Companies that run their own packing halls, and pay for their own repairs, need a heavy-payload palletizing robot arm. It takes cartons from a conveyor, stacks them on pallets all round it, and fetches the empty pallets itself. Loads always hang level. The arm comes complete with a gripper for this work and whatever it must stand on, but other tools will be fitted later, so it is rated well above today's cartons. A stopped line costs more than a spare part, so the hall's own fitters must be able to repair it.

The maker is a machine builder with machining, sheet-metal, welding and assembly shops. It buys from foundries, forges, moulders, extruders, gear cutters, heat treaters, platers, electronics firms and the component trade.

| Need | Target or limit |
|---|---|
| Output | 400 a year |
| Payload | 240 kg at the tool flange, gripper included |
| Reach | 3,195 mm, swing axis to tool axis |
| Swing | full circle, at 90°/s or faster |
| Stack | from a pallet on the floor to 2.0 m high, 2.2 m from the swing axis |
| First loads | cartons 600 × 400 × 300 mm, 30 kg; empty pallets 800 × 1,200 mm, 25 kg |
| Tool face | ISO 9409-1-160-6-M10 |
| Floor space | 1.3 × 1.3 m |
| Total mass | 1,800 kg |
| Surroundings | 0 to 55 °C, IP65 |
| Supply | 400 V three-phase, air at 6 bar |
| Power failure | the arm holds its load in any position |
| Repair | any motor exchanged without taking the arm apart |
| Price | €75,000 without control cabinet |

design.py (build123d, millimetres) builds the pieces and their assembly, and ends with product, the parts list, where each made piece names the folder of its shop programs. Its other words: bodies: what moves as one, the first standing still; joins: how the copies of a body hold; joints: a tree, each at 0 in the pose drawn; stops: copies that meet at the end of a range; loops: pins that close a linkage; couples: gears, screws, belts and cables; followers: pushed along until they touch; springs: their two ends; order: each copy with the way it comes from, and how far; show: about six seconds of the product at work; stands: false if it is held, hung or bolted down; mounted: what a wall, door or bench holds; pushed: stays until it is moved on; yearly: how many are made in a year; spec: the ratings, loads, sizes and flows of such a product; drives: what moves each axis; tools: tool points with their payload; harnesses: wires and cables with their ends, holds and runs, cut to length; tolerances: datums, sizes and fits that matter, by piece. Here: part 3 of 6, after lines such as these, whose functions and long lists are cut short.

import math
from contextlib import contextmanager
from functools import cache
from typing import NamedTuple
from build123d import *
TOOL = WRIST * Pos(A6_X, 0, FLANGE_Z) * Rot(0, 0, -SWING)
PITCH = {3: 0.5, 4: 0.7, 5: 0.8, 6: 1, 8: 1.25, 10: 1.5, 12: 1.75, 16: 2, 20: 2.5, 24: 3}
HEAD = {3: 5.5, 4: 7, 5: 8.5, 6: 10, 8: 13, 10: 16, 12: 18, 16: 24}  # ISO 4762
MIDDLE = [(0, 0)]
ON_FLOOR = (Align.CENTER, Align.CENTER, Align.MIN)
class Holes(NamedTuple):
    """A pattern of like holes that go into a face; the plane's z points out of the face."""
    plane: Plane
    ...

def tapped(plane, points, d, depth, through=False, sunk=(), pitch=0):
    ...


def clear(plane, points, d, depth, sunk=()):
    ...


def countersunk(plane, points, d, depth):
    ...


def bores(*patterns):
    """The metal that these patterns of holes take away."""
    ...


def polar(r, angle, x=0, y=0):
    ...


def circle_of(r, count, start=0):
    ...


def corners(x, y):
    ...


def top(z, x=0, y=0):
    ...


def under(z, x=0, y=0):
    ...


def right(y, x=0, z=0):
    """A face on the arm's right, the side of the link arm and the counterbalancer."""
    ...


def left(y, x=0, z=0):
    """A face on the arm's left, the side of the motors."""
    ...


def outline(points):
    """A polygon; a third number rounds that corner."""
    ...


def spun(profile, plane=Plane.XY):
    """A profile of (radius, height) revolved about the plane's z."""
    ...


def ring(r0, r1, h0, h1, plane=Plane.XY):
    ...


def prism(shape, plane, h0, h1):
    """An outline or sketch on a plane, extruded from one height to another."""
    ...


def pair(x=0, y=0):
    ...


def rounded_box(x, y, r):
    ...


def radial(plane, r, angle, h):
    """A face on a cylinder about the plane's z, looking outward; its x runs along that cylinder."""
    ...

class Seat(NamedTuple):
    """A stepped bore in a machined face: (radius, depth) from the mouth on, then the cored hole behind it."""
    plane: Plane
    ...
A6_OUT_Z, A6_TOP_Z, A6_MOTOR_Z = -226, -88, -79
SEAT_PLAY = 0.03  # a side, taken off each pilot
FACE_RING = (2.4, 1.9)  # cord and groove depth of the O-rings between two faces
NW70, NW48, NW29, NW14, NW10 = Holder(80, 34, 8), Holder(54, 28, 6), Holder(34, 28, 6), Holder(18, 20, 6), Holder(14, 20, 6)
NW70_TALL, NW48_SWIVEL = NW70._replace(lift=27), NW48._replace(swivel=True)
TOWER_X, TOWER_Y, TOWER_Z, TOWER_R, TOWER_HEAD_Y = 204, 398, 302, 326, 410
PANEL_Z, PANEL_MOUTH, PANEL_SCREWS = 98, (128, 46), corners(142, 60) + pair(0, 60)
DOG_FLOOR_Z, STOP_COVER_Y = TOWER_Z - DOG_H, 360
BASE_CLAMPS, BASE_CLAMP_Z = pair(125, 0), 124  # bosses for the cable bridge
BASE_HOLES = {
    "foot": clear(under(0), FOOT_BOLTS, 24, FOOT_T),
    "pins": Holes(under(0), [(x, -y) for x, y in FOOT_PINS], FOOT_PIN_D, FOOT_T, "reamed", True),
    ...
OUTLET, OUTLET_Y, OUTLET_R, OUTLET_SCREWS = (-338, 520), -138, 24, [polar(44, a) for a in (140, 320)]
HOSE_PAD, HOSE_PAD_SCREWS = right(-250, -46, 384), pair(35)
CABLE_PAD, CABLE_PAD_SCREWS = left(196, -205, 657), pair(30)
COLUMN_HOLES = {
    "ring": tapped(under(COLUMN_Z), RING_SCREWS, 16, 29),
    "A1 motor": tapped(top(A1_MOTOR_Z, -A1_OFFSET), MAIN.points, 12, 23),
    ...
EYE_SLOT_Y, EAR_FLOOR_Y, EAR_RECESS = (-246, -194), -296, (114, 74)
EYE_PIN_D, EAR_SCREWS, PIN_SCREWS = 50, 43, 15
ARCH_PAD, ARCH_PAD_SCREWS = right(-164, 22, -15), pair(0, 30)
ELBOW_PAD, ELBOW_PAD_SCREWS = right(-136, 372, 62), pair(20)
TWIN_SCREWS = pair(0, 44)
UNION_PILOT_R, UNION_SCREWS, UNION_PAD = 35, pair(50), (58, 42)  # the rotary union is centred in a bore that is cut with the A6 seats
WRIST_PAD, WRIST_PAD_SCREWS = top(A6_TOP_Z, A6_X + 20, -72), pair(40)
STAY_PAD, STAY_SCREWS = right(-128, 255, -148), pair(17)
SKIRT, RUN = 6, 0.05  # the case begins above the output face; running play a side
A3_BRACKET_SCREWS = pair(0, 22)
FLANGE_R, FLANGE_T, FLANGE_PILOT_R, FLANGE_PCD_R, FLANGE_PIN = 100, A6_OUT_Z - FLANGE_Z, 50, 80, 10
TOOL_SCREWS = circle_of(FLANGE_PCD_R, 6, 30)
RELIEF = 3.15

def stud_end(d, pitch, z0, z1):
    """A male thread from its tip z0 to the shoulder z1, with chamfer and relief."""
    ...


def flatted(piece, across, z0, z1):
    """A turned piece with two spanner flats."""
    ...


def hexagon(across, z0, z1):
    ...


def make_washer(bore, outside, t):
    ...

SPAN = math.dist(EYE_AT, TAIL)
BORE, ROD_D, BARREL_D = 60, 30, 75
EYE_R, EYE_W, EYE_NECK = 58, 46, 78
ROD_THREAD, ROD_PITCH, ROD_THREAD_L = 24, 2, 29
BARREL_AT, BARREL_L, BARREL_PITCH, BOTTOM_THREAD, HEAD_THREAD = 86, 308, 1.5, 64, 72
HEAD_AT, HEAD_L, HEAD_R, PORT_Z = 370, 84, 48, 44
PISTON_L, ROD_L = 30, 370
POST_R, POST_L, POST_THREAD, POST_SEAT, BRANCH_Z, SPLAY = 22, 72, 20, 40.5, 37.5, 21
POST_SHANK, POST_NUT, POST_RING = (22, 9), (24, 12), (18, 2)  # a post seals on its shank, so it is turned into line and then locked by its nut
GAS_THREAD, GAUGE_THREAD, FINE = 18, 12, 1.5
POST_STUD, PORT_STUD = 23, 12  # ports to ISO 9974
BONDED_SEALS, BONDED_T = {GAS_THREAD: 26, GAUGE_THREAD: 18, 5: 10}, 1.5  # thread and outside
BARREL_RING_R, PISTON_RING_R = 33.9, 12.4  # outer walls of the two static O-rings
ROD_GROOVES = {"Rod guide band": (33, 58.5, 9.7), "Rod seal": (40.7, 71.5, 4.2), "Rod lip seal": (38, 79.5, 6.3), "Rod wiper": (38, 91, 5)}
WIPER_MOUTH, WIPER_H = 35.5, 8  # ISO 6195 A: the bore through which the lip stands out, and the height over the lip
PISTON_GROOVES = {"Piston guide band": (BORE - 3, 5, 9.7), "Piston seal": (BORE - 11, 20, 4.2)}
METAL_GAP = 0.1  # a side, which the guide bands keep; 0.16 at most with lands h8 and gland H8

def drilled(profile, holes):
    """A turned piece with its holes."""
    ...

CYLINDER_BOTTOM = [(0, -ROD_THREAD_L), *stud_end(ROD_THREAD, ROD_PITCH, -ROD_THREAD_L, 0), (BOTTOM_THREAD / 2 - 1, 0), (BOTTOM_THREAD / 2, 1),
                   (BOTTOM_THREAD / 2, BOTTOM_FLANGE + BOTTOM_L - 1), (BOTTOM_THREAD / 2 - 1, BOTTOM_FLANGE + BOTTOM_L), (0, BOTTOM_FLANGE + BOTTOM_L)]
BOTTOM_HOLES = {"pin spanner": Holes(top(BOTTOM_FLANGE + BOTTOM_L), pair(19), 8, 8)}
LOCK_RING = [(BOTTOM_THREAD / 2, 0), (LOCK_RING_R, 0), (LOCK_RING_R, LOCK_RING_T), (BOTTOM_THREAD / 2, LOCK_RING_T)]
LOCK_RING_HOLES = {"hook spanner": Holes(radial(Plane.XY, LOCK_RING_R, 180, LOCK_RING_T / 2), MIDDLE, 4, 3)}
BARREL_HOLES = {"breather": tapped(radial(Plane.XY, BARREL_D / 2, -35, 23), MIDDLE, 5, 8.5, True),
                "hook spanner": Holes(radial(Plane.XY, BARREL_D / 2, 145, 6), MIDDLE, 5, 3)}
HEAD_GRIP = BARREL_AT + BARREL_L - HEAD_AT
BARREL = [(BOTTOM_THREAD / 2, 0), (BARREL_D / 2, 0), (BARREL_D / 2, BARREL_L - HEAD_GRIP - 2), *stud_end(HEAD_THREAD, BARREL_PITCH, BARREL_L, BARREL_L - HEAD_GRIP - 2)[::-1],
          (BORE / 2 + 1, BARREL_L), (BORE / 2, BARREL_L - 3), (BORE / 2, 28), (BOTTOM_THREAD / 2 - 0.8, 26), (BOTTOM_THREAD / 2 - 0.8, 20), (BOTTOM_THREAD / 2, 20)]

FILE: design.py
BARREL_SEAMS = [(BARREL_D - 0.6, z, 1.1) for z in (40, 235)]
NOSE_R, NOSE_L, GLAND_R = 30, 14, ROD_D / 2 + METAL_GAP
CYLINDER_HEAD = [(HEAD_THREAD / 2, 0), (HEAD_R - 2, 0), (HEAD_R, 2), (HEAD_R, HEAD_L - 2), (HEAD_R - 2, HEAD_L), (NOSE_R, HEAD_L), (NOSE_R, HEAD_L + NOSE_L - 1), (NOSE_R - 1, HEAD_L + NOSE_L),
                 (WIPER_MOUTH / 2, HEAD_L + NOSE_L), (WIPER_MOUTH / 2, HEAD_L + NOSE_L - 4), (GLAND_R, HEAD_L + NOSE_L - 4), (GLAND_R, 56), (20, 54),
                 (20, HEAD_GRIP + FACE_RING[1]), (BARREL_RING_R, HEAD_GRIP + FACE_RING[1]), (BARREL_RING_R, HEAD_GRIP),
                 (HEAD_THREAD / 2 + 0.3, HEAD_GRIP), (HEAD_THREAD / 2 + 0.3, HEAD_GRIP - 5), (HEAD_THREAD / 2, HEAD_GRIP - 5)]
HEAD_PORTS = [radial(Plane.XY, POST_SEAT, a, PORT_Z) for a in (0, 180)]
HEAD_SOCKETS = [Holes(port, MIDDLE, POST_SHANK[0], POST_SHANK[1] + 1, "reamed", sunk=(46, 9.5)) for port in HEAD_PORTS]
HEAD_HOLES = {**{f"post {k}": tapped(port.offset(-POST_SHANK[1] - 1), MIDDLE, POST_THREAD, 14.5, True, pitch=FINE) for k, port in enumerate(HEAD_PORTS, 1)},
              "valve": tapped(radial(Plane.XY, HEAD_R - 2, 90, PORT_Z), MIDDLE, GAUGE_THREAD, 28, True, (22, 4), FINE),
              "set screw": tapped(radial(Plane.XY, HEAD_R, 270, 9), MIDDLE, 8, 15.5, True)}
POST_NECK, POST_GROOVE = POST_NUT[1] + RELIEF, (18.8, -6.5, 2.65)
POST = [(4, -POST_STUD), *stud_end(POST_THREAD, FINE, -POST_STUD, -POST_SHANK[1]), (POST_SHANK[0] / 2 - 0.02, -POST_SHANK[1]), (POST_SHANK[0] / 2 - 0.02, 0.5),
        *stud_end(POST_NUT[0], FINE, 0.5, POST_NECK)[1:], (POST_R - 1, POST_NECK), (POST_R, POST_NECK + 1), (POST_R, POST_L - 2), (POST_R - 2, POST_L), (4, POST_L)]
BRANCH_OUT = Vector(math.cos(math.radians(SPLAY)), 0, math.sin(math.radians(SPLAY)))
POST_HOLES = {"accumulator": tapped(Plane(Vector(0, 0, BRANCH_Z - 6) + BRANCH_OUT * 18, (0, 1, 0), BRANCH_OUT), MIDDLE, GAS_THREAD, 13, sunk=(30, 14), pitch=FINE),
              "gauge": tapped(radial(Plane.XY, POST_R - 3, 90, BRANCH_Z + 12), MIDDLE, GAUGE_THREAD, 13, sunk=(22, 5), pitch=FINE),
              "end": tapped(top(POST_L), MIDDLE, GAUGE_THREAD, 13, pitch=FINE)}
PISTON = [(ROD_THREAD / 2, 0), (BORE / 2 - 1, 0), (BORE / 2 - METAL_GAP, 2), (BORE / 2 - METAL_GAP, PISTON_L - 2), (BORE / 2 - 1, PISTON_L),
          (PISTON_RING_R, PISTON_L), (PISTON_RING_R, PISTON_L - RELIEF), (ROD_THREAD / 2, PISTON_L - RELIEF)]
PISTON_HOLES = {"pin spanner": Holes(under(0), pair(19), 6, 6), "set screw": tapped(radial(Plane.XY, BORE / 2, 90, 10), MIDDLE, 8, (BORE - ROD_THREAD) / 2 + 1.5, True)}
PISTON_ROD = [(0, -ROD_THREAD_L), *stud_end(ROD_THREAD, ROD_PITCH, -ROD_THREAD_L, 0), (14.3, 0), (14.97, 2.5), (14.97, ROD_L - 3), (14.2, ROD_L),
              *stud_end(ROD_THREAD, ROD_PITCH, ROD_L + ROD_THREAD_L, ROD_L)[::-1], (0, ROD_L + ROD_THREAD_L)]
ROD_FLATS = (27, ROD_L - 31, ROD_L - 17)
BELLOWS_L, BELLOWS_R, FOLDS = round(SPAN - EYE_NECK - HEAD_AT - HEAD_L), 56, 6


def make_cylinder_bottom():
    return drilled(CYLINDER_BOTTOM, BOTTOM_HOLES)


def make_lock_ring():
    return drilled(LOCK_RING, LOCK_RING_HOLES)


def make_cylinder_barrel():
    with BuildPart() as part:
        add(drilled(BARREL, BARREL_HOLES))
        add([groove(*seam, BARREL_D) for seam in BARREL_SEAMS], mode=Mode.SUBTRACT)
    return part.part


def groove(d, z, width, to):
    return ring(*sorted((d / 2, to / 2)), z, z + width)


def make_cylinder_head():
    with BuildPart() as part:
        add(drilled(CYLINDER_HEAD, HEAD_HOLES))
        add([*bores(*HEAD_SOCKETS), *[groove(*g, ROD_D) for g in ROD_GROOVES.values()]], mode=Mode.SUBTRACT)
    return part.part


def make_accumulator_post():
    with BuildPart() as part:
        add(drilled(POST, POST_HOLES))
        add(groove(*POST_GROOVE, POST_SHANK[0]), mode=Mode.SUBTRACT)
    return part.part


def make_piston():
    with BuildPart() as part:
        add(drilled(PISTON, PISTON_HOLES))
        add([groove(*g, BORE) for g in PISTON_GROOVES.values()], mode=Mode.SUBTRACT)
    return part.part


def make_groove_ring(name):
    """A seal or guide band, from its groove's floor to the face that it runs on."""
    d, z, width = {**ROD_GROOVES, **PISTON_GROOVES}[name]
    floor, face = d / 2, ROD_D / 2 if name in ROD_GROOVES else BORE / 2 - SEAT_PLAY
    z0, z1, heel = z + 0.1, z + width - 0.1, face + (floor - face) / 5
    with BuildPart() as part:
        add(spun([(floor, z0), (floor, z1), (heel, z1), (face, z1 - 1), (face, z0 + 1), (heel, z0)]))
        if "band" in name:
            add(prism([(0, -1), (BORE, -1), (BORE, 1), (0, 1)], Plane.XY, z0, z1), mode=Mode.SUBTRACT)
    return part.part


def make_rod_wiper():
    (d, z, width), rod, neck = ROD_GROOVES["Rod wiper"], ROD_D / 2, WIPER_MOUTH / 2 - 0.1
    z0, z1 = z + 0.1, z + width - 0.1
    return spun([(rod + 0.6, z0), (d / 2, z0), (d / 2, z1), (neck, z1), (neck, z1 + 1), (rod + 0.7, z + WIPER_H), (rod - 0.1, z + WIPER_H - 0.3), (rod + 0.6, z1)])


def make_piston_rod():
    return flatted(spun(PISTON_ROD), *ROD_FLATS)


def make_bellows():
    step, wall, outside, inside = (BELLOWS_L - 2 * NOSE_L - 2) / FOLDS, 1.5, [], []
    for k in range(FOLDS):
        z = NOSE_L + 1 + k * step
        outside += [(38, z), (BELLOWS_R + 4, z + step / 2, 3.5)]
        inside += [(38 - 2 * wall, z + wall * (k == 0)), (BELLOWS_R + 1, z + step / 2, 2.2)]
    end = BELLOWS_L - NOSE_L - 1
    rear, front = ([(r, z), (r + 1, z), (r + 1, z + 9), (r, z + 9)] for r, z in ((NOSE_R + 2, 2), (17, end + 4)))  # band clamps
    return spun([(NOSE_R, 0), (NOSE_R + 2, 0), *rear, (NOSE_R + 2, NOSE_L + 1), *outside, (38, end), (17, end + 2), *front, (17, BELLOWS_L),
                 (15, BELLOWS_L), (15, end), (35, end - wall), *inside[::-1], (NOSE_R, NOSE_L + 2.5)])


def make_bonded_seal(d):
    return make_washer(d + 0.7, BONDED_SEALS[d], BONDED_T)


def make_accumulator():
    with BuildPart() as part:
        add(spun([(4, -PORT_STUD), (9, -PORT_STUD), (9, 0), (13, 0), (13, 20), (62, 24, 46), (62, 86), (63, 88), (62, 90), (62, 152, 46), (14, 156), (14, 170), (17, 170), (17, 186, 3), (0, 186),
                  (0, 151), (57, 147, 42), (57, 29, 42), (4, 25)]))
        add([hexagon(32, 156, 168), hexagon(32, 12, 20)])
        add(ring(0, 4, 0, 24), mode=Mode.SUBTRACT)
        with BuildSketch(top(172)):
            with PolarLocations(18, 8):
                Circle(3)
        extrude(amount=14, mode=Mode.SUBTRACT)
    return part.part


def make_pressure_gauge():
    with BuildPart() as part:
        add(spun([(0, -PORT_STUD), (6, -PORT_STUD), (6, 0), (9, 0), (9, 16), (31, 16, 3), (31, 36), (34, 36), (34, 44, 2), (30, 44), (30, 40), (0, 40)]))
        with BuildSketch(top(40)):
            with PolarLocations(25, 11, -45, 297):
                Rectangle(6, 1)
        extrude(amount=-0.4, mode=Mode.SUBTRACT)
        add(prism([polar(24, 25), polar(7, 185), polar(7, 225)], top(40), 0, 1))
    return part.part


def make_test_coupling():
    with BuildPart() as part:
        add(spun([(0, -PORT_STUD), (6, -PORT_STUD), (6, 0), (8, 0), (8, 28), (0, 28)]))
        add(hexagon(17, 0, 12))
    return part.part


def make_fitting(d, stud_l, across, r, length):
    """A screwed-in unit with a hexagon and a round top."""
    with BuildPart() as part:
        add([spun([(0, -stud_l), (d / 2, -stud_l), (d / 2, 0), (r, 0), (r, length, 1.5), (0, length)]), hexagon(across, 0, 8)])
    return part.part


def make_collar_plug():
    with BuildPart() as part:
        add(spun([(0, -PORT_STUD), (GAUGE_THREAD / 2, -PORT_STUD), (GAUGE_THREAD / 2, 0), (8.5, 0), (8.5, 3), (0, 3)]))
        add(hexagon(6, -4, 3), mode=Mode.SUBTRACT)
    return part.part


def make_valve_cap():
    return spun([(8, 0), (11, 0), (11, 18, 3), (0, 18), (0, 14), (8, 14)])


# ---------------------------------------------------------------- plates and brackets
class Plate(NamedTuple):
    """A flat piece cut from sheet, with its underside on z = 0."""
    outline: list
    t: float
    holes: list  # (points, thread or diameter, tapped, clear, countersunk or None)
    windows: list = []

    @property
    def patterns(self):
        return [tapped(top(self.t), p, d, self.t, True) if kind is tapped else kind(top(self.t), p, d, self.t) if kind
                else Holes(top(self.t), p, d, self.t, through=True) for p, d, kind in self.holes]


class Bracket(NamedTuple):
    """A bent strip: the middle of the sheet runs along path (x, z), and the first leg lies on z = 0."""
    path: list
    t: float
    width: float
    patterns: list


def cut_plate(plate):
    with BuildPart() as part:
        with BuildSketch():
            add(outline(plate.outline))
            for window in plate.windows:
                add(outline(window), mode=Mode.SUBTRACT)
        extrude(amount=plate.t)
        add(bores(*plate.patterns), mode=Mode.SUBTRACT)
    return part.part


def bend_r(t):
    return 1.25 * t


def bent_bracket(b):
    with BuildPart() as part:
        with BuildSketch(Plane.XZ):
            with BuildLine():
                FilletPolyline(*b.path, radius=bend_r(b.t) + b.t / 2)
            trace(line_width=b.t)
        extrude(amount=b.width / 2, both=True)
        add(bores(*b.patterns), mode=Mode.SUBTRACT)
    return part.part


def moved(points, x=0, y=0, turn=0):
    c, s = math.cos(math.radians(turn)), math.sin(math.radians(turn))
    return [(x + p[0] * c - p[1] * s, y + p[0] * s + p[1] * c, *p[2:]) for p in points]


def holder_holes(plane, holder, t):
    return clear(plane, holder.points, holder.screw, t)


# in the base
X30_AT, X31_AT, AIR_AT, BUS_AT, TOOL_POWER_AT = (-54, 0), (36, 0), (72, 0), (108, 20), (108, -20)
X30_HOLES, X30_WINDOW = corners(65, 16), (56, 17.5, 3)  # size 24 B bulkhead housing
X30_SCREWS = moved(X30_HOLES, *X30_AT)
CONNECTOR_PANEL = Plate(rounded_box(154, 72, 8), 4, [(PANEL_SCREWS, 6, clear), (X30_SCREWS, 4, clear), ([X31_AT, AIR_AT], 20.5, None), ([BUS_AT, TOOL_POWER_AT], 16.5, None)], [moved(rounded_box(*X30_WINDOW), *X30_AT)])
PANEL_GASKET, PANEL_GAP = Plate(rounded_box(154, 72, 8), 3, [(PANEL_SCREWS, 12, None)], [rounded_box(*PANEL_MOUTH, 14)]), 2  # spacer rings in its holes set the gap
BRIDGE_HOLDERS = {"motors": (NW10, -82), "robot": (NW10, -36), "supply": (NW48_SWIVEL, 30)}
CABLE_BRIDGE = Plate(rounded_box(142, 18, 6), 5, [(BASE_CLAMPS, 8, clear), ([p for size, x in BRIDGE_HOLDERS.values() for p in moved(size.points, x, 0, 90)], 6, clear)])
STOP_COVER = Plate(rounded_box(TOWER_X, TOWER_HEAD_Y - STOP_COVER_Y, 20), 8, [(BASE_HOLES["stop cover"].points, 8, clear)])

# on the column
HOSE_JOINT, HOSE_JOINT_SCREWS = Plane((26, 0, 42), (0, -1, 0), (1, 0, 0)), pair(20)
HOSE_BRACKET = Bracket([(-18, 2.5), (23.5, 2.5), (23.5, 56)], 5, 100, [clear(top(5), moved(HOSE_PAD_SCREWS, -3, turn=90), 10, 5), clear(HOSE_JOINT, HOSE_JOINT_SCREWS, 8, 5)])
HOSE_SEAT = (78, 16, 90)
HOSE_ARM = Plate([(-22, -50, 6), (20, -50, 20), (140, -4, 8), (140, 36, 8), (20, 50, 20), (-22, 50, 6)], 5, [(moved(HOSE_JOINT_SCREWS, turn=90) + moved(NW70.points, *HOSE_SEAT), 8, clear)])
CABLE_SEATS = {"supply": (-78, -34, -40), "robot": (10, 52, 0), "motors": (10, 100, 0)}
CABLE_PLATE = Plate([(-12, 128, 8), (32, 128, 8), (46, -16, 8), (-40, -30, 20), (-94, -84, 8), (-124, -58, 8), (-62, 16, 8), (-12, 50, 20)], 6,
                    [(CABLE_PAD_SCREWS, 8, clear), (moved(NW48.points, *CABLE_SEATS["supply"]) + moved(NW10.points, *CABLE_SEATS["robot"]) + moved(NW10.points, *CABLE_SEATS["motors"]), 6, clear)])
TAIL_SEATS = {"right": (112, -100, 90), "left": (112, 95, 90)}
BOX_AT, BOX, BOX_T, BOX_DRAFT = (-38, 66), (126, 198, 83), 5, 1.5
BOX_SEAM = (16, 0.6)  # height and step of the lid, which is cast in one with the box
BOX_POSTS, BOX_POST_L, BOX_RIM_Z = [(0.75, 72), (0, -14)], 70, 2
BOARD_AT, BOARD, BOARD_T, BOARD_LIFT = (0, -21), (108, 140), 1.6, 20
BOARD_SCREWS, BOARD_POST_HOLE = [(48, 40), (-48, 40), (48, -64), (-48, -64)], 13
ENTRY_X = [17.5 * k - 43.5 for k in range(6)]  # the six cables enter in line with their sockets
SOCKET_WAYS, SOCKET_PITCH, SOCKET_ROW = (5, 5, 5, 5, 5, 4), 2.5, 57  # Nano-Fit headers of two rows
SOCKET_PEGS = [(x + s * SOCKET_PITCH * (n - 1) / 2, SOCKET_ROW + 9.68) for x, n in zip(ENTRY_X, SOCKET_WAYS) for s in (-1, 1)]
BOX_HOLES = {"posts": clear(top(BOX[2]), BOX_POSTS, 5, BOX[2] - BOX_POST_L)}
ENTRY_Y, ENTRY_Z, ENTRY_SLOT = (BOX[1] - BOX_T) / 2, BOARD_LIFT + BOARD_T + 4.2, (52, 36)
GASKET_HALF = [(ENTRY_SLOT[0], 100), (64, 100, 8), (64, -100, 11)], [(55, -90, 3), (55, 90), (ENTRY_SLOT[0], 90)]  # outside and inside
BOX_GASKET = Plate([*GASKET_HALF[0], *[(-x, *rest) for half in GASKET_HALF for x, *rest in half[::-1]], *GASKET_HALF[1]], 3, [])
CABLE_ENTRY = Plate([(s * (ENTRY_SLOT[0] + 0.5), z) for s in (1, -1) for z in (0, ENTRY_SLOT[1] + 0.5)[::s]], 6, [([(x, ENTRY_Z) for x in ENTRY_X], 5.2, None)])
TAIL_PLATE = Plate([(-102, -78, 8), (46, -78), (46, -122, 8), (178, -122, 8), (178, -78, 8), (160, -60), (160, 114, 8), (28, 114), (28, 166, 8), (-102, 166, 8)], 8,
                   [(COLUMN_HOLES["tail plate"].points, 8, clear), (moved(NW70.points, *TAIL_SEATS["right"]), 8, tapped), (moved(NW48.points, *TAIL_SEATS["left"]), 6, tapped),
                    (moved(BOX_POSTS, *BOX_AT), 5, tapped), (moved(moved(BOARD_SCREWS, *BOARD_AT), *BOX_AT), 3, tapped)])

# on the link arm
PIN_PLATE = Plate(rounded_box(EAR_RECESS[0] / 2 - 1, EAR_RECESS[1] / 2 - 1, 35), 8, [(pair(EAR_SCREWS), 8, clear), (pair(PIN_SCREWS), 8, clear)])
ARCH_SEAT = top(62, 102)
ARCH_BRACKET = Bracket([(-12, 2), (17, 2), (52, 60), (122, 60)], 4, 86, [clear(top(4), ARCH_PAD_SCREWS, 8, 4), holder_holes(ARCH_SEAT, NW48, 4)])
TIP_SLANT = Vector(-1, 0, 1).normalized()
TIP_SEAT = Plane(Vector(44, 0, 112) + TIP_SLANT * 36 + Vector(1, 0, 1).normalized() * 2, TIP_SLANT, (1, 0, 1))
TIP_BRACKET = Bracket([(-16, 2), (44, 2), (44, 112), (8, 148)], 4, 86, [clear(top(4), A3_BRACKET_SCREWS, 8, 4), holder_holes(TIP_SEAT, NW48, 4)])

# on forearm and wrist
ELBOW_SHIFT = 28
ELBOW_SEATS = {"robot": Plane((72, 8, 126), (0, 0, 1), (1, 0, 0)), "supply": Plane((67, 0, 186), (0, 0, 1), (-1, 0, 0))}
ELBOW_BRACKET = Bracket([(-36, 2.5), (69.5, 2.5), (69.5, 206)], 5, 122,
                        [clear(top(5, 0, ELBOW_SHIFT), ELBOW_PAD_SCREWS, 8, 5), holder_holes(ELBOW_SEATS["robot"], NW48, 5), holder_holes(ELBOW_SEATS["supply"], NW70, 5),
                         Holes(Plane((72, 16, 58), (0, 0, 1), (1, 0, 0)), MIDDLE, 60, 5, through=True)])
WRIST_SEATS = {"supply": (28, -52, 50), "robot": (-62, -52, 55)}
STAY_TOP = (-60, -77)
WRIST_PLATE = Plate([(-98, -88, 6), (76, -88, 6), (76, -20, 10), (54, 14, 8), (-56, 14, 8), (-98, -24, 10)], 8,
                    [(WRIST_PAD_SCREWS, 8, clear),
                     (moved(NW48.points, *WRIST_SEATS["supply"]) + moved(NW29.points, *WRIST_SEATS["robot"]) + [STAY_TOP], 6, tapped)])
STAY_L = A6_TOP_Z - STAY_PAD.origin.Z
STAY_SEAT = Plane((STAY_L - 4, 15, 21), (0, 1, 0), (-1, 0, 0))
WRIST_STAY = Bracket([(-16, 2), (STAY_L - 2, 2), (STAY_L - 2, 32)], 4, 56, [clear(top(4), moved(STAY_SCREWS, turn=90), 6, 4), clear(STAY_SEAT, MIDDLE, 6, 4)])


def make_connector_panel():
    return cut_plate(CONNECTOR_PANEL)


def make_panel_gasket():
    return cut_plate(PANEL_GASKET)


def make_cable_bridge():
    return cut_plate(CABLE_BRIDGE)


def make_stop_cover():
    return cut_plate(STOP_COVER)


def make_cable_plate():
    return cut_plate(CABLE_PLATE)


def make_tail_plate():
    return cut_plate(TAIL_PLATE)


def make_pin_plate():
    return cut_plate(PIN_PLATE)


def make_wrist_plate():
    return cut_plate(WRIST_PLATE)


def make_hose_bracket():
    return bent_bracket(HOSE_BRACKET)


def make_hose_arm():
    return cut_plate(HOSE_ARM)


def make_wrist_stay():
    return bent_bracket(WRIST_STAY)


def make_arch_bracket():
    return bent_bracket(ARCH_BRACKET)


def make_tip_bracket():
    return bent_bracket(TIP_BRACKET)


def make_elbow_bracket():
    return bent_bracket(ELBOW_BRACKET)


def box_shape(wall, stock):
    """The outside of the resolver box, or its hollow."""
    w, l, h = BOX
    with BuildPart() as part:
        with BuildSketch(top(BOX_RIM_Z - stock)):
            RectangleRounded(w - 2 * wall, l - 2 * wall, 12 - wall)
        extrude(amount=h - wall - BOX_RIM_Z + stock, taper=BOX_DRAFT)
        fillet(part.faces().sort_by(Axis.Z)[-1].edges(), 9 - wall)
    return part.part


def box_casting(stock=0):
    with BuildPart() as part:
        add(box_shape(0, stock))
        split(bisect_by=top(BOX[2] - BOX_SEAM[0]), keep=Keep.BOTTOM)
        add(Pos(0, 0, BOX_SEAM[1]) * box_shape(BOX_SEAM[1], stock))
        add(box_shape(BOX_T, stock), mode=Mode.SUBTRACT)
        add([spun([(0, BOX_POST_L - stock), (6, BOX_POST_L - stock), (8, BOX[2] - BOX_T), (0, BOX[2] - BOX_T)], top(0, *p)) for p in BOX_POSTS])
    return part.part


def make_resolver_box():
    with BuildPart() as part:
        add(box_casting())
        add([prism(corners(*ENTRY_SLOT), right(ENTRY_Y), -8, 8), *bores(*BOX_HOLES.values())], mode=Mode.SUBTRACT)
    return part.part


def make_box_gasket():
    return cut_plate(BOX_GASKET)


def make_cable_entry():
    return cut_plate(CABLE_ENTRY)


def make_resolver_board():
    with BuildPart() as part:
        with BuildSketch():
            Rectangle(*BOARD)
            with Locations(*BOARD_SCREWS):
                Circle(1.6, mode=Mode.SUBTRACT)
            with Locations(*SOCKET_PEGS):
                Circle(0.85, mode=Mode.SUBTRACT)
            with Locations((0, BOX_POSTS[1][1] - BOARD_AT[1])):
                Circle(BOARD_POST_HOLE / 2, mode=Mode.SUBTRACT)
        extrude(amount=BOARD_T)
    return part.part


def make_spacer_bolt(d, length, across):
    with BuildPart() as part:
        add([hexagon(across, 0, length), ring(0, d / 2, -5, 0)])
        add(ring(0, d / 2, length - 10, length), mode=Mode.SUBTRACT)
    return part.part


# ---------------------------------------------------------------- conduit holders and connectors
def make_conduit_holder(h):
    foot = h.points[0][1] + 1.3 * h.screw
    with BuildPart() as part:
        with BuildSketch(Plane.YZ):
            with Locations((0, h.height)):
                Circle(h.radius)
            add(outline([(-foot, 0), (foot, 0), (foot, 15), (h.radius - 1, h.height), (1 - h.radius, h.height), (-foot, 15)]))
            with Locations((0, h.height)):
                Circle(h.bore / 2, mode=Mode.SUBTRACT)
        extrude(amount=h.width / 2, both=True)
        with BuildSketch(Plane.YZ):  # the latch over the cap
            with Locations((0, h.height)):
                Circle(h.radius + 2)
                Circle(h.radius - 1, mode=Mode.SUBTRACT)
            with Locations((0, h.height + h.radius)):
                Rectangle(0.8 * h.bore, h.radius, mode=Mode.INTERSECT)
        extrude(amount=h.width / 4, both=True)
        with Locations(*[(s * h.width / 2, 0, h.height) for s in (1, -1)]):  # the seam between foot and cap
            Box(2, 2 * foot, 0.8, mode=Mode.SUBTRACT)
        if h.swivel:
            add(ring(h.bore / 2, h.bore / 2 + 5, -h.width / 2 - 4, h.width / 2 + 4, Plane((0, 0, h.height), (0, 1, 0), (1, 0, 0))))
        add(bores(clear(top(h.foot), h.points, h.screw, h.foot, (HEAD[h.screw] + 1, 2 * h.height))), mode=Mode.SUBTRACT)
    return part.part


TWIN = ((26, 34), (104, NW48.bore))  # height and bore of its two eyes


def make_twin_holder():
    with BuildPart() as part:
        with BuildSketch(Plane.YZ):
            add(outline([(-55, 0), (55, 0), (55, 8), (24, 8, 4), (24, 60), (16, 80), (-16, 80), (-24, 60), (-24, 8, 4), (-55, 8)]))
            with Locations((0, TWIN[1][0])):
                Circle(TWIN[1][1] / 2 + 7)
            for height, bore in TWIN:
                with Locations((0, height)):
                    Circle(bore / 2, mode=Mode.SUBTRACT)
        extrude(amount=15, both=True)
        add(bores(clear(top(8), TWIN_SCREWS, 8, 8)), mode=Mode.SUBTRACT)
    return part.part


def make_conduit_flange():
    with BuildPart() as part:
        with BuildSketch():
            SlotOverall(112, 64, rotation=140)
        extrude(amount=8)
        Cylinder(32 - 0.5, 34, align=ON_FLOOR)
        add([ring(0, NW48.bore / 2, 0, 34), *bores(clear(top(8), OUTLET_SCREWS, 8, 8))], mode=Mode.SUBTRACT)
    return part.part


X30_BACK, HOOD_L, GLAND_L = 22, 46, 22
HOOD_HOLES = tapped(top(0), X30_HOLES, 4, 10, True)


def make_motor_connector():
    with BuildPart() as part:
        add([prism(rounded_box(70, 22, 4), Plane.XY, 0, 4), prism(rounded_box(59.5, 21, 5), Plane.XY, 4, 29), prism(rounded_box(53, 16.5, 3), Plane.XY, -X30_BACK, 0)])
        add([prism(rounded_box(*X30_WINDOW), Plane.XY, 14, 29), *bores(clear(top(4), X30_HOLES, 4, 4))], mode=Mode.SUBTRACT)
        with BuildSketch(top(14)):
            with GridLocations(10, 10, 10, 3):
                Circle(1.25)
        extrude(amount=10)
    return part.part


def make_rear_hood():
    with BuildPart() as part:
        add([prism(rounded_box(70, 22, 4), Plane.XY, -HOOD_L, 0), hexagon(36, -HOOD_L - GLAND_L, -HOOD_L)])
        add([prism(rounded_box(*X30_WINDOW), Plane.XY, 4 - HOOD_L, 0), *bores(HOOD_HOLES)], mode=Mode.SUBTRACT)
    return part.part


BULKHEAD_BACK, BULKHEAD_FRONT = 20, 22


def make_bulkhead(d):
    """A round receptacle or push-in union that goes into the panel from behind, with its cable on; the nut is outside."""
    with BuildPart() as part:
        add([hexagon(d + 5, -CONNECTOR_PANEL.t - 5, -CONNECTOR_PANEL.t), ring(0, d / 2, -BULKHEAD_BACK, BULKHEAD_FRONT)])
        add(ring(0, d / 2 - 2.5, 8, BULKHEAD_FRONT), mode=Mode.SUBTRACT)
    return part.part


def make_thin_nut(d, across, height):
    with BuildPart() as part:
        add(hexagon(across, 0, height))
        add(ring(0, d / 2, 0, height), mode=Mode.SUBTRACT)
    return part.part


# ---------------------------------------------------------------- gripper; heights run from the top of its frame
SPACER_L, SPACER_X, SPACER_D, SPACER_WALL, SPACER_HEAD_T, SPACER_FOOT_T = 171, 123, 120, 8, 20, 12
GRIPPER = TOOL * Pos(-SPACER_X, 0, -SPACER_L)
FRAME_X, FRAME_Y, FRAME_H, FRAME_T = 262, 270, 172, 12
SHAFT_X, SHAFT_Z, SHAFT_D, SHAFT_L = 205, -57, 25, 830
JAW, JAW_T, JAW_OPEN, JAW_STROKE = (564, 223), 8, 401, 125
# 990 N on two rubber pads carry a 600 mm carton of 35 kg at 1 g with a factor of 2; the hooks press on an empty pallet with 120 N
BLADE, BLADE_T, PAD_H, PAD_T = (340, 340), 6, 110, 5
GUIDE_Y, GUIDE_Z, GUIDE_D, GUIDE_L, GUIDE_SCREW = 185, -127, 30, 325, 12
GUIDES, JAW_SCREW_Y = moved(pair(GUIDE_Y), 0, GUIDE_Z), 215
JAW_SCREWS = [(y, z) for y in (-JAW_SCREW_Y, 0, JAW_SCREW_Y) for z in (-45, GUIDE_Z)]
BEARING_BOLTS, BEARING_TURN = 49.5, 35  # ISO 3228, oval, bore 25
BUSH_SCREWS, CLAMP_SCREWS = circle_of(33.5, 4, 45), corners(23.25, 23.25)  # tandem ball bush 30 with a square flange, ISO 15552 bore 50
BUSH_D, BUSH_L, BUSH_FLANGE, BUSH_SEAT = 52, 182, 10, 4
HUB_R, HUB_W, LOCK_D, HOOK_T = 39, 30, 50, 8
LEVER_Y, INNER_Y, OUTER_Y, PIVOT_Y = 340, 354, 366, 305
LEVER_R, LEVER_TURN, HOOK_SWING, ANCHOR = 98, 211, 114, (-246, -192)  # swung right out the hooks stand 890 apart; they close on an 800 pallet
CRANK_R, LEVER_CRANK, HOOK_CRANK, HOOK_LINK_Y = 60, -10, 45.5, 324

LINK_PINS = polar(CRANK_R, LEVER_TURN + LEVER_CRANK, SHAFT_X, SHAFT_Z), polar(CRANK_R, 180 - HOOK_CRANK, -SHAFT_X, SHAFT_Z)
LEVER_PIN = polar(LEVER_R, LEVER_TURN, SHAFT_X, SHAFT_Z)
HOOK_SPAN, HOOK_STROKE = math.dist(ANCHOR, LEVER_PIN), 160
END_SCREWS, SIDE_SCREWS, CORNER_SCREWS = (-150, -50, 50, 150), (-180, -60, 60, 180), (-100, -150)
SPACER_SCREWS, SPACER_PINS, VALVES_AT, VALVE_SCREWS = corners(80, 80), pair(82), (-112, 0), pair(105, 0)
SPACER_BORE, DRIVER_SLOT = 96, rounded_box(32, 23, 11)  # the slot turns the union's rotor with 1 mm of float a side
END_FIXINGS, GUARD_AT, GUARD_SCREWS = [(58, -40), (80, -115), (-147, -132)], (-230, -72), pair(0, 18)
ROD_EYE_W, STUD_D, STUD_THREAD = 16, 12, 12  # ISO 8139 rod eye and ISO 15552 swivel eye of bore 40
TOOL_CLAMP_AT, LEAD_CLIPS = (0, 140), {"jaw leads": (0, 90), "hook leads": (92, 244)}

SPACER_HEAD = [(12.5, 3), (FLANGE_PILOT_R - 0.8, 3), (FLANGE_PILOT_R - SEAT_PLAY, 2.2), (FLANGE_PILOT_R - SEAT_PLAY, 0), (96, 0), (97, -1), (97, 1 - SPACER_HEAD_T), (96, -SPACER_HEAD_T), (12.5, -SPACER_HEAD_T)]
SPACER_HEAD_HOLES = {"tool": clear(under(-SPACER_HEAD_T), TOOL_SCREWS, 10, SPACER_HEAD_T),
                     "pin": Holes(under(-SPACER_HEAD_T), [(FLANGE_PCD_R, 0)], FLANGE_PIN, SPACER_HEAD_T, "reamed", True)}
SPACER_TUBE_L = SPACER_L - SPACER_HEAD_T - SPACER_FOOT_T
# a straight driver passes the foot to the six tool screws, and the head to the four spacer screws
SPACER_FOOT = Plate(rounded_box(100, 100, 20), SPACER_FOOT_T, [(SPACER_SCREWS, 10, clear), (MIDDLE, SPACER_BORE, None), (TOOL_SCREWS, 18, None)])
SPACER_FOOT_HOLES = {"pins": Holes(top(SPACER_FOOT_T), SPACER_PINS, FLANGE_PIN, SPACER_FOOT_T, "reamed", True)}
GRIPPER_TOP_HOLES = {"pins": Holes(top(FRAME_T, SPACER_X), SPACER_PINS, FLANGE_PIN, FRAME_T, "reamed", True)}
GRIPPER_TOP = Plate(rounded_box(FRAME_X, FRAME_Y, 3), FRAME_T,
                    [([(x, s * (FRAME_Y - FRAME_T / 2)) for x in END_SCREWS for s in (1, -1)] + [(s * (FRAME_X - FRAME_T / 2), y) for y in SIDE_SCREWS for s in (1, -1)], 6, clear),
                     (moved(SPACER_SCREWS, SPACER_X), 10, tapped), (moved(VALVE_SCREWS, *VALVES_AT) + moved(NW14.points, *TOOL_CLAMP_AT) + moved(GUARD_SCREWS, *GUARD_AT) + [*LEAD_CLIPS.values()], 6, tapped),
                     ([(SPACER_X, 0)], SPACER_BORE, None)],
                    [moved(rounded_box(95, 62, 25), x, y) for x, y in corners(118, 168)])
GRIPPER_END = Plate([(-FRAME_X, -FRAME_T), (-FRAME_X, -214, 12), (-215, -214, 15), (-170, -FRAME_H, 30), (FRAME_X, -FRAME_H), (FRAME_X, -FRAME_T)], FRAME_T,
                    [([(s * (FRAME_X - FRAME_T / 2), z) for z in CORNER_SCREWS for s in (1, -1)], 6, clear), ([(s * SHAFT_X, SHAFT_Z) for s in (1, -1)], 30, None),
                     ([p for s in (1, -1) for p in moved(pair(BEARING_BOLTS), s * SHAFT_X, SHAFT_Z, s * BEARING_TURN)], 10, tapped), (END_FIXINGS, 6, tapped), ([ANCHOR], STUD_THREAD, tapped)])
GRIPPER_END_HOLES = {"top": tapped(Plane((0, -FRAME_T, FRAME_T / 2), (1, 0, 0), (0, 1, 0)), [(x, 0) for x in END_SCREWS], 6, 16)}
SIDE_HALF = FRAME_Y - FRAME_T
SIDE_OUTLINE = [(-SIDE_HALF, -FRAME_T), (-SIDE_HALF, -FRAME_H), (SIDE_HALF, -FRAME_H), (SIDE_HALF, -FRAME_T)]
GRIPPER_BACK = Plate(SIDE_OUTLINE, FRAME_T, [(JAW_SCREWS, 8, tapped)])
GRIPPER_FRONT = Plate(SIDE_OUTLINE, FRAME_T, [(GUIDES + [(0, GUIDE_Z)], GUIDE_D + 2, None), (moved(CLAMP_SCREWS, 0, GUIDE_Z), 8, clear),
                                              ([p for g in GUIDES for p in moved(BUSH_SCREWS, *g)], 6, tapped)])
GRIPPER_SIDE_HOLES = {"top": tapped(Plane((0, -FRAME_T, FRAME_T / 2), (1, 0, 0), (0, 1, 0)), [(x, 0) for x in SIDE_SCREWS], 6, 16),
                      **{f"end {s}": tapped(Plane((s * SIDE_HALF, 0, FRAME_T / 2), (0, 1, 0), (s, 0, 0)), [(z, 0) for z in CORNER_SCREWS], 6, 16) for s in (1, -1)}}
JAW_PLATE = Plate(moved(rounded_box(JAW[0] / 2, JAW[1] / 2, 4), 0, -JAW[1] / 2), JAW_T, [(JAW_SCREWS, 8, countersunk)])
CARRIER_HALF, CARRIER_TOP, CARRIER_T, GUIDE_SOCKET = 235, -30, 12, 3
BLADE_HALF = [(CARRIER_HALF, CARRIER_TOP, 6), (CARRIER_HALF, -FRAME_H, 10), (BLADE[0] / 2, -JAW[1], 20), (BLADE[0] / 2, -BLADE[1], 10)]
JAW_BLADE = Plate(BLADE_HALF + [(-x, *rest) for x, *rest in BLADE_HALF[::-1]], BLADE_T, [(JAW_SCREWS, 8, clear)],
                  [moved(rounded_box(80, 50, 20), s * JAW_SCREW_Y / 2, -95) for s in (1, -1)])
# A grip tilts the moving jaw with 154 N m. Both rows of its screws pass that to a steel carrier, with 1.5 kN on a screw at most. Each guide rod sits in
# a bare socket of the carrier, where 17 kN keep the joint shut and its M12 screw of grade 10.9 gives 45 kN
JAW_CARRIER = Plate([(s * CARRIER_HALF, z, 6) for s in (1, -1) for z in (-168, CARRIER_TOP)[::s]], CARRIER_T,
                    [([p for p in JAW_SCREWS if p != (0, GUIDE_Z)], 8, tapped), (GUIDES, GUIDE_SCREW, countersunk), ([(0, GUIDE_Z)], 27, None), (moved(CLAMP_SCREWS, 0, GUIDE_Z), 16, None)],
                    [moved(rounded_box(50, 38, 20), s * 100, -100) for s in (1, -1)])
GUIDE_SOCKETS = [Seat(under(0, *g), [(GUIDE_D / 2, GUIDE_SOCKET)]) for g in GUIDES]
JAW_PAD = Plate(moved(rounded_box(BLADE[0] / 2 - 2, PAD_H / 2, 8), 0, PAD_H / 2 + 2 - BLADE[1]), PAD_T, [])
VALVE_GUARD = Bracket([(-10, 1.5), (18, 1.5), (18, 48)], 3, 60, [clear(top(3), GUARD_SCREWS, 6, 3)])
HOOK_EYE = [(MIDDLE, 28, None)]
# each barb has a land that lies level under the deck board of a pallet
INNER_HOOK = Plate([(-112, 128, 8), (-48, -44, 30), (70, -92, 30), (472, -130, 10), (475, -58, 4), (455, -58, 4), (445, -69, 3), (451, -96, 3), (110, -34, 40), (36, 42, 30), (-62, 126, 14)], HOOK_T, HOOK_EYE + [([(-82, 106)], 8, clear)])
PLAIN_HOOK = Plate([(-48, 44, 36), *INNER_HOOK.outline[1:-1]], HOOK_T, HOOK_EYE)
OUTER_HOOK = Plate([(50, 46, 42), (-42, 46, 30), (-100, -44, 30), (-452, -113, 3), (-445, -77, 4), (-462, -56, 4), (-482, -58, 4), (-464, -160, 14), (-220, -150, 4), (-220, -122, 4), (-30, -102, 40), (50, -40, 40)], HOOK_T,
                   HOOK_EYE + [([(-432, -140), (-244, -134)], 8, clear)])
CRANK_HOOK = Plate([(64, 64, 20), *OUTER_HOOK.outline[1:]], HOOK_T, OUTER_HOOK.holes + [([polar(CRANK_R, HOOK_CRANK)], STUD_D, None)])
HOOK_LEVER = Plate([(-30, -34, 24), (CRANK_R + 6, -30, 30), (LEVER_R + 16, -16, 12), (LEVER_R + 16, 16, 12), (-30, 34, 24)], FRAME_T,
                   [(MIDDLE, SHAFT_D + 0.3, None), ([polar(CRANK_R, LEVER_CRANK)], STUD_D, None), ([(LEVER_R, 0)], STUD_THREAD, tapped)])
HOOK_HUB = [(13, 0), (HUB_R, 0), (HUB_R, HUB_W - 1.5), (HUB_R - 1.5, HUB_W), (LOCK_D / 2 + 0.5, HUB_W), (LOCK_D / 2, HUB_W - 0.5), (LOCK_D / 2, 10), (13, 10)]
GUIDE_HOLES = {"jaw": tapped(top(GUIDE_L), MIDDLE, GUIDE_SCREW, 24)}
CLAMP_WH, CLAMP_THREAD, CLAMP_SLEEVE = 37, (16, 1.5, 32), 60  # ISO 15552 bore 50: rod shoulder and male rod end; the cylinder stands back on four sleeves
CLAMP_ROD_OUT, CLAMP_SHOULDER = JAW_OPEN - FRAME_X + FRAME_T, CLAMP_WH + JAW_STROKE - CLAMP_SLEEVE
COUPLING_D, COUPLING_L, COUPLING_FLATS = 25, CLAMP_ROD_OUT - CLAMP_SHOULDER, (22, 14, 34)
COUPLING_HOLES = {"rod": tapped(under(0), MIDDLE, CLAMP_THREAD[0], CLAMP_THREAD[2] + 0.5, pitch=CLAMP_THREAD[1]), "jaw": tapped(top(COUPLING_L), MIDDLE, 8, 13, True)}
STUD_COLLAR, LEVER_COLLAR, CRANK_COLLAR = (reach - ROD_EYE_W / 2 - 0.1 for reach in (PIVOT_Y - FRAME_Y, LEVER_Y - HOOK_LINK_Y, OUTER_Y - HOOK_LINK_Y))
EYE_ROOM, STUD_FLATS = ROD_EYE_W + 0.2, (21, 6, 20)


def stud_journal(collar):
    """A collar, the journal of a rod eye and the groove of a DIN 6799 clip."""
    r, z = STUD_D / 2 - 0.03, collar + EYE_ROOM
    return [(12, 0), (12, collar), (r, collar), (r, z), (4.5, z), (4.5, z + 1.15), (r, z + 1.15), (r, z + 3), (5.4, z + 3.6), (0, z + 3.6)]


PIVOT_STUD = [(0, -FRAME_T), *stud_end(STUD_THREAD, PITCH[STUD_THREAD], -FRAME_T, 0), *stud_journal(STUD_COLLAR)]
WELD_SPIGOT = [(0, -6), (5.4, -6), (5.9, -5.5), (5.9, 0)]
LEVER_STUD, CRANK_STUD = (WELD_SPIGOT + stud_journal(collar) for collar in (LEVER_COLLAR, CRANK_COLLAR))


def make_spacer_head():
    with BuildPart() as part:
        add(drilled(SPACER_HEAD, SPACER_HEAD_HOLES))
        add(prism(DRIVER_SLOT, Plane.XY, -SPACER_HEAD_T, SPACER_HEAD[0][1]), mode=Mode.SUBTRACT)
    return part.part


def make_spacer_tube():
    return ring(SPACER_D / 2 - SPACER_WALL, SPACER_D / 2, 0, SPACER_TUBE_L)


def make_spacer_foot():
    return drilled_plate(SPACER_FOOT, SPACER_FOOT_HOLES)


def make_gripper_top():
    return drilled_plate(GRIPPER_TOP, GRIPPER_TOP_HOLES)


def drilled_plate(plate, holes):
    with BuildPart() as part:
        add(cut_plate(plate))
        add(bores(*holes.values()), mode=Mode.SUBTRACT)
    return part.part


def make_gripper_end():
    return drilled_plate(GRIPPER_END, GRIPPER_END_HOLES)


def make_gripper_back():
    return drilled_plate(GRIPPER_BACK, GRIPPER_SIDE_HOLES)


def make_gripper_front():
    return drilled_plate(GRIPPER_FRONT, GRIPPER_SIDE_HOLES)


def make_jaw_plate():
    return cut_plate(JAW_PLATE)


def make_jaw_blade():
    return cut_plate(JAW_BLADE)


def make_jaw_carrier():
    with BuildPart() as part:
        add(cut_plate(JAW_CARRIER))
        add([socket.cut() for socket in GUIDE_SOCKETS], mode=Mode.SUBTRACT)
    return part.part


def make_jaw_pad():
    return cut_plate(JAW_PAD)


def make_valve_guard():
    return bent_bracket(VALVE_GUARD)


def make_rod_coupling():
    return flatted(drilled([(0, 0), (COUPLING_D / 2, 0), (COUPLING_D / 2, COUPLING_L), (0, COUPLING_L)], COUPLING_HOLES), *COUPLING_FLATS)


def make_inner_hook():
    return cut_plate(INNER_HOOK)


def make_plain_hook():
    return cut_plate(PLAIN_HOOK)


def make_outer_hook():
    return cut_plate(OUTER_HOOK)


def make_crank_hook():
    return cut_plate(CRANK_HOOK)


def make_hook_lever():
    return cut_plate(HOOK_LEVER)


def make_hook_hub():
    return spun(HOOK_HUB)


def make_hook_shaft():
    return ring(0, SHAFT_D / 2, -SHAFT_L / 2, SHAFT_L / 2)


def make_guide_rod():
    return drilled([(0, 0), (GUIDE_D / 2, 0), (GUIDE_D / 2, GUIDE_L), (0, GUIDE_L)], GUIDE_HOLES)


def make_pivot_stud():
    return flatted(spun(PIVOT_STUD), *STUD_FLATS)


def make_lever_stud():
    return spun(LEVER_STUD)


def make_crank_stud():
    return spun(CRANK_STUD)


def make_e_clip():
    with BuildPart() as part:
        add(ring(4.5, 9.25, 0, 1.1))
        add(prism([(0, -3.8), (10, -3.8), (10, 3.8), (0, 3.8)], Plane.XY, 0, 2), mode=Mode.SUBTRACT)
    return part.part


def make_flange_bearing():
    with BuildPart() as part:
        add([prism([(82, 0, 14), (0, 40, 34), (-82, 0, 14), (0, -40, 34)], Plane.XY, 0, 10), spun([(0, 10), (34, 10), (32, 27, 4), (0, 27)])])
        add([spun([(0, 0), (18, 0), (18, 8), (22, 8), (22, 23), (18, 23), (18, 27), (0, 27)]), *bores(clear(top(10), pair(BEARING_BOLTS), 10, 10))], mode=Mode.SUBTRACT)
    return part.part


INSERT_HOLES = {"set screw": tapped(radial(Plane.XY, 17, 90, 31), MIDDLE, 5, 5.5, True)}


def make_flange_bearing_insert():
    return drilled([(SHAFT_D / 2, 2), (17, 2), (17, 8.05), (21.97, 8.05), (21.97, 22.95), (17, 22.95), (17, 35), (SHAFT_D / 2, 35)], INSERT_HOLES)


def make_locking_assembly():
    with BuildPart() as part:
        add(ring(SHAFT_D / 2, LOCK_D / 2, 0, 22))
        with BuildSketch(top(22)):
            with PolarLocations(19, 8):
                Circle(5)
                RegularPolygon(2.5, 6, major_radius=False, mode=Mode.SUBTRACT)
        extrude(amount=6)
    return part.part


def make_linear_bush():
    with BuildPart() as part:
        add([prism(rounded_box(32, 32, 10), Plane.XY, 0, BUSH_FLANGE), ring(0, BUSH_D / 2, 0, BUSH_L)])
        add([ring(0, GUIDE_D / 2 + 0.02, 0, BUSH_L), *bores(clear(top(BUSH_SEAT), BUSH_SCREWS, 6, BUSH_SEAT, (11, BUSH_FLANGE)))], mode=Mode.SUBTRACT)
    return part.part


def make_grommet():
    r, t = SPACER_BORE / 2, FRAME_T + SPACER_FOOT_T
    return spun([(r - 3, -3, 2), (r + 3, -3), (r + 3, 0), (r, 0), (r, t), (r + 3, t), (r + 3, t + 3), (r - 3, t + 3, 2)])


UNION_FLANGE, UNION_L, UNION_ROTOR_L, UNION_PORTS = 10, 135, 188, circle_of(15, 3, 180)  # it hangs in the hollow of A6


def make_union_housing():
    with BuildPart() as part:
        pilot = UNION_PILOT_R - SEAT_PLAY
        add(spun([(0, -UNION_L), (27, -UNION_L), (28, 1 - UNION_L), (28, -7), (pilot - 0.5, -7), (pilot, -6.5), (pilot, 0), (39, 0), (39, UNION_FLANGE), (0, UNION_FLANGE)]))
        add(prism(rounded_box(UNION_PAD[0] - 1, 12, 10), Plane.XY, 0, UNION_FLANGE))
        add([ring(4, 7, 0, 12, top(UNION_FLANGE, *p)) for p in UNION_PORTS])
        add([spun([(0, -UNION_L), (18, -UNION_L), (18, 12 - UNION_L), (23, 12 - UNION_L), (23, -10), (0, -10)]), *bores(clear(top(UNION_FLANGE), UNION_SCREWS, 6, UNION_FLANGE))], mode=Mode.SUBTRACT)
    return part.part


def make_union_rotor():
    rotor = spun([(0, -UNION_ROTOR_L), (26, -UNION_ROTOR_L), (27, 1 - UNION_ROTOR_L), (27, -UNION_L - 1), (18 - RUN, -UNION_L - 1), (18 - RUN, 12 + RUN - UNION_L),
                  (23 - RUN, 12 + RUN - UNION_L), (23 - RUN, -10 - RUN), (0, -10 - RUN)])
    return flatted(rotor, 44, -UNION_ROTOR_L, 24 - UNION_ROTOR_L)


CLAMP_BODY, CLAMP_SQUARE, HOOK_BODY, HOOK_SQUARE, HOOK_TAIL = 231, 64, 265, 54, 25  # ISO 15552: 50 x 125 and 40 x 160
HOOK_CAP, ROD_EYE_L = 33, 50
CLAMP_CYLINDER_HOLES = tapped(top(0), CLAMP_SCREWS, 8, 19, True)
PORT_H = 16


def air_cylinder(square, bore, rod, z0, z1, cap):
    """An ISO 15552 profile barrel with its end caps and two push-in fittings toward +y."""
    with BuildPart() as part:
        add([prism(rounded_box(square / 2 - 1.5, square / 2 - 1.5, 8), Plane.XY, z0 + cap, z1 - cap), *[prism(rounded_box(square / 2, square / 2, 5), Plane.XY, z, z + cap) for z in (z0, z1 - cap)]])
        with BuildSketch(top(z0 + cap)):
            with PolarLocations(square / 2 - 2, 4):
                with Locations((0, 8), (0, -8)):
                    Rectangle(5, 4)
        extrude(amount=z1 - z0 - 2 * cap, mode=Mode.SUBTRACT)
        add([ring(4, 7, 0, PORT_H, left(square / 2, 0, z)) for z in (z0 + cap / 2, z1 - cap / 2)])
        add([ring(0, bore / 2, z0 + cap, z1 - cap), ring(0, rod / 2, z1 - cap, z1)], mode=Mode.SUBTRACT)
    return part.part


def make_clamp_cylinder():
    with BuildPart() as part:
        add([air_cylinder(CLAMP_SQUARE, 50, 20, -CLAMP_BODY, 0, 38), ring(10, 20, 0, 20)])
        add(bores(CLAMP_CYLINDER_HOLES), mode=Mode.SUBTRACT)
    return part.part


def make_clamp_piston():
    (d, _, length), shoulder = CLAMP_THREAD, CLAMP_WH + JAW_STROKE
    return spun([(0, -68), (24.96, -68), (24.96, -38), (9.96, -38), (9.96, shoulder), (d / 2, shoulder), (d / 2, shoulder + length), (0, shoulder + length)])


def swivel_eye(z, neck):
    with BuildPart() as part:
        with BuildSketch(Plane.YZ):
            with Locations((0, z)):
                Circle(15)
                with Locations((0, neck / 2)):
                    Rectangle(20, abs(neck))
                Circle(STUD_D / 2, mode=Mode.SUBTRACT)
        extrude(amount=ROD_EYE_W / 2, both=True)
    return part.part


def make_hook_cylinder():
    with BuildPart() as part:
        add([air_cylinder(HOOK_SQUARE, 40, 16, HOOK_TAIL, HOOK_TAIL + HOOK_BODY, HOOK_CAP), swivel_eye(0, HOOK_TAIL)])
    return part.part


def make_hook_piston():
    z0, z1, eye = HOOK_TAIL + HOOK_CAP, HOOK_TAIL + HOOK_BODY - HOOK_CAP - HOOK_STROKE, HOOK_SPAN - ROD_EYE_L
    with BuildPart() as part:
        add([spun([(0, z0), (19.96, z0), (19.96, z1), (7.96, z1), (7.96, eye), (0, eye)]), hexagon(18, eye - 6, eye + 1), swivel_eye(HOOK_SPAN, -ROD_EYE_L)])
    return part.part


def make_hook_link():
    span = math.dist(*LINK_PINS)
    with BuildPart() as part:
        add([swivel_eye(0, ROD_EYE_L), ring(0, STUD_THREAD / 2, ROD_EYE_L, span - ROD_EYE_L), swivel_eye(span, -ROD_EYE_L)])
        add([hexagon(18, z, z + 7) for z in (ROD_EYE_L - 1, span - ROD_EYE_L - 6)])
    return part.part


SLOT_FLOOR, SWITCH_H, CLIP_EYE = 4.5, 9, (11, 3.6)


def make_cylinder_switch():
    with BuildPart() as part:
        add([prism(corners(13, 2), Plane.XY, 0, 3.2), prism(rounded_box(13, 3, 1), Plane.XY, 3.2, SWITCH_H)])
    return part.part


def make_cable_clip():
    with BuildPart() as part:
        with BuildSketch(Plane.YZ):
            add(outline([(-6, 0), (CLIP_EYE[0], 0), (CLIP_EYE[0], 2), (-6, 2)]))
            with Locations(CLIP_EYE):
                Circle(CLIP_EYE[1])
                Circle(2.4, mode=Mode.SUBTRACT)
        extrude(amount=6, both=True)
        add(bores(clear(top(2), MIDDLE, 6, 2)), mode=Mode.SUBTRACT)
    return part.part


INPUT_X, INPUT_Y, INPUT_Z = (-80, -60, -40, -20), 78, 26
VALVE_X, VALVE_PORT_Y, VALVE_H = (-72, -48, -24, 0, 24), 20, 70
VALVE_INLET, VALVE_BUS, VALVE_POWER, REGULATOR_AT = (50, 24), (66, -24), (82, 6), (26, 58)


def make_valve_terminal():
    with BuildPart() as part:
        add([prism(rounded_box(114, 40, 4), Plane.XY, 0, 8), prism(corners(94, 40), Plane.XY, 8, 24), prism(moved(rounded_box(26, 38, 4), 66), Plane.XY, 24, VALVE_H - 12),
             *[prism(moved(rounded_box(10.5, 38, 3), x), Plane.XY, 24, VALVE_H - 12) for x in VALVE_X]])
        add([ring(4, 7, VALVE_H - 12, VALVE_H, top(0, *p)) for p in [VALVE_INLET, VALVE_BUS, VALVE_POWER, *[(x, s * VALVE_PORT_Y) for x in VALVE_X for s in (1, -1)]]])
        add([prism(moved(rounded_box(18, 20, 4), *REGULATOR_AT), Plane.XY, 8, 70),
             spun([(0, 70), (14, 70), (14, 104, 3), (6, 104), (6, 120), (22, 120, 3), (22, 142), (19, 142), (19, 139), (0, 139)], top(0, *REGULATOR_AT))])
        add([prism(moved(rounded_box(42, 17, 3), -50, INPUT_Y - 23), Plane.XY, 0, 42), *[ring(2.5, 4, -6, 0, left(INPUT_Y, x, INPUT_Z)) for x in INPUT_X]])
        add(prism(moved(rounded_box(15, 15, 3), -25, 55), Plane.XY, 42, 62))  # the pressure switch, on the input module
        add(bores(clear(top(8), VALVE_SCREWS, 6, 8)), mode=Mode.SUBTRACT)
    return part.part


# ================================================================ where each piece sits, in the order of assembly
PLACES, BODIES, SCREWS, HOLDERS, SOCKETS = {}, {"base": []}, {}, {}, {}
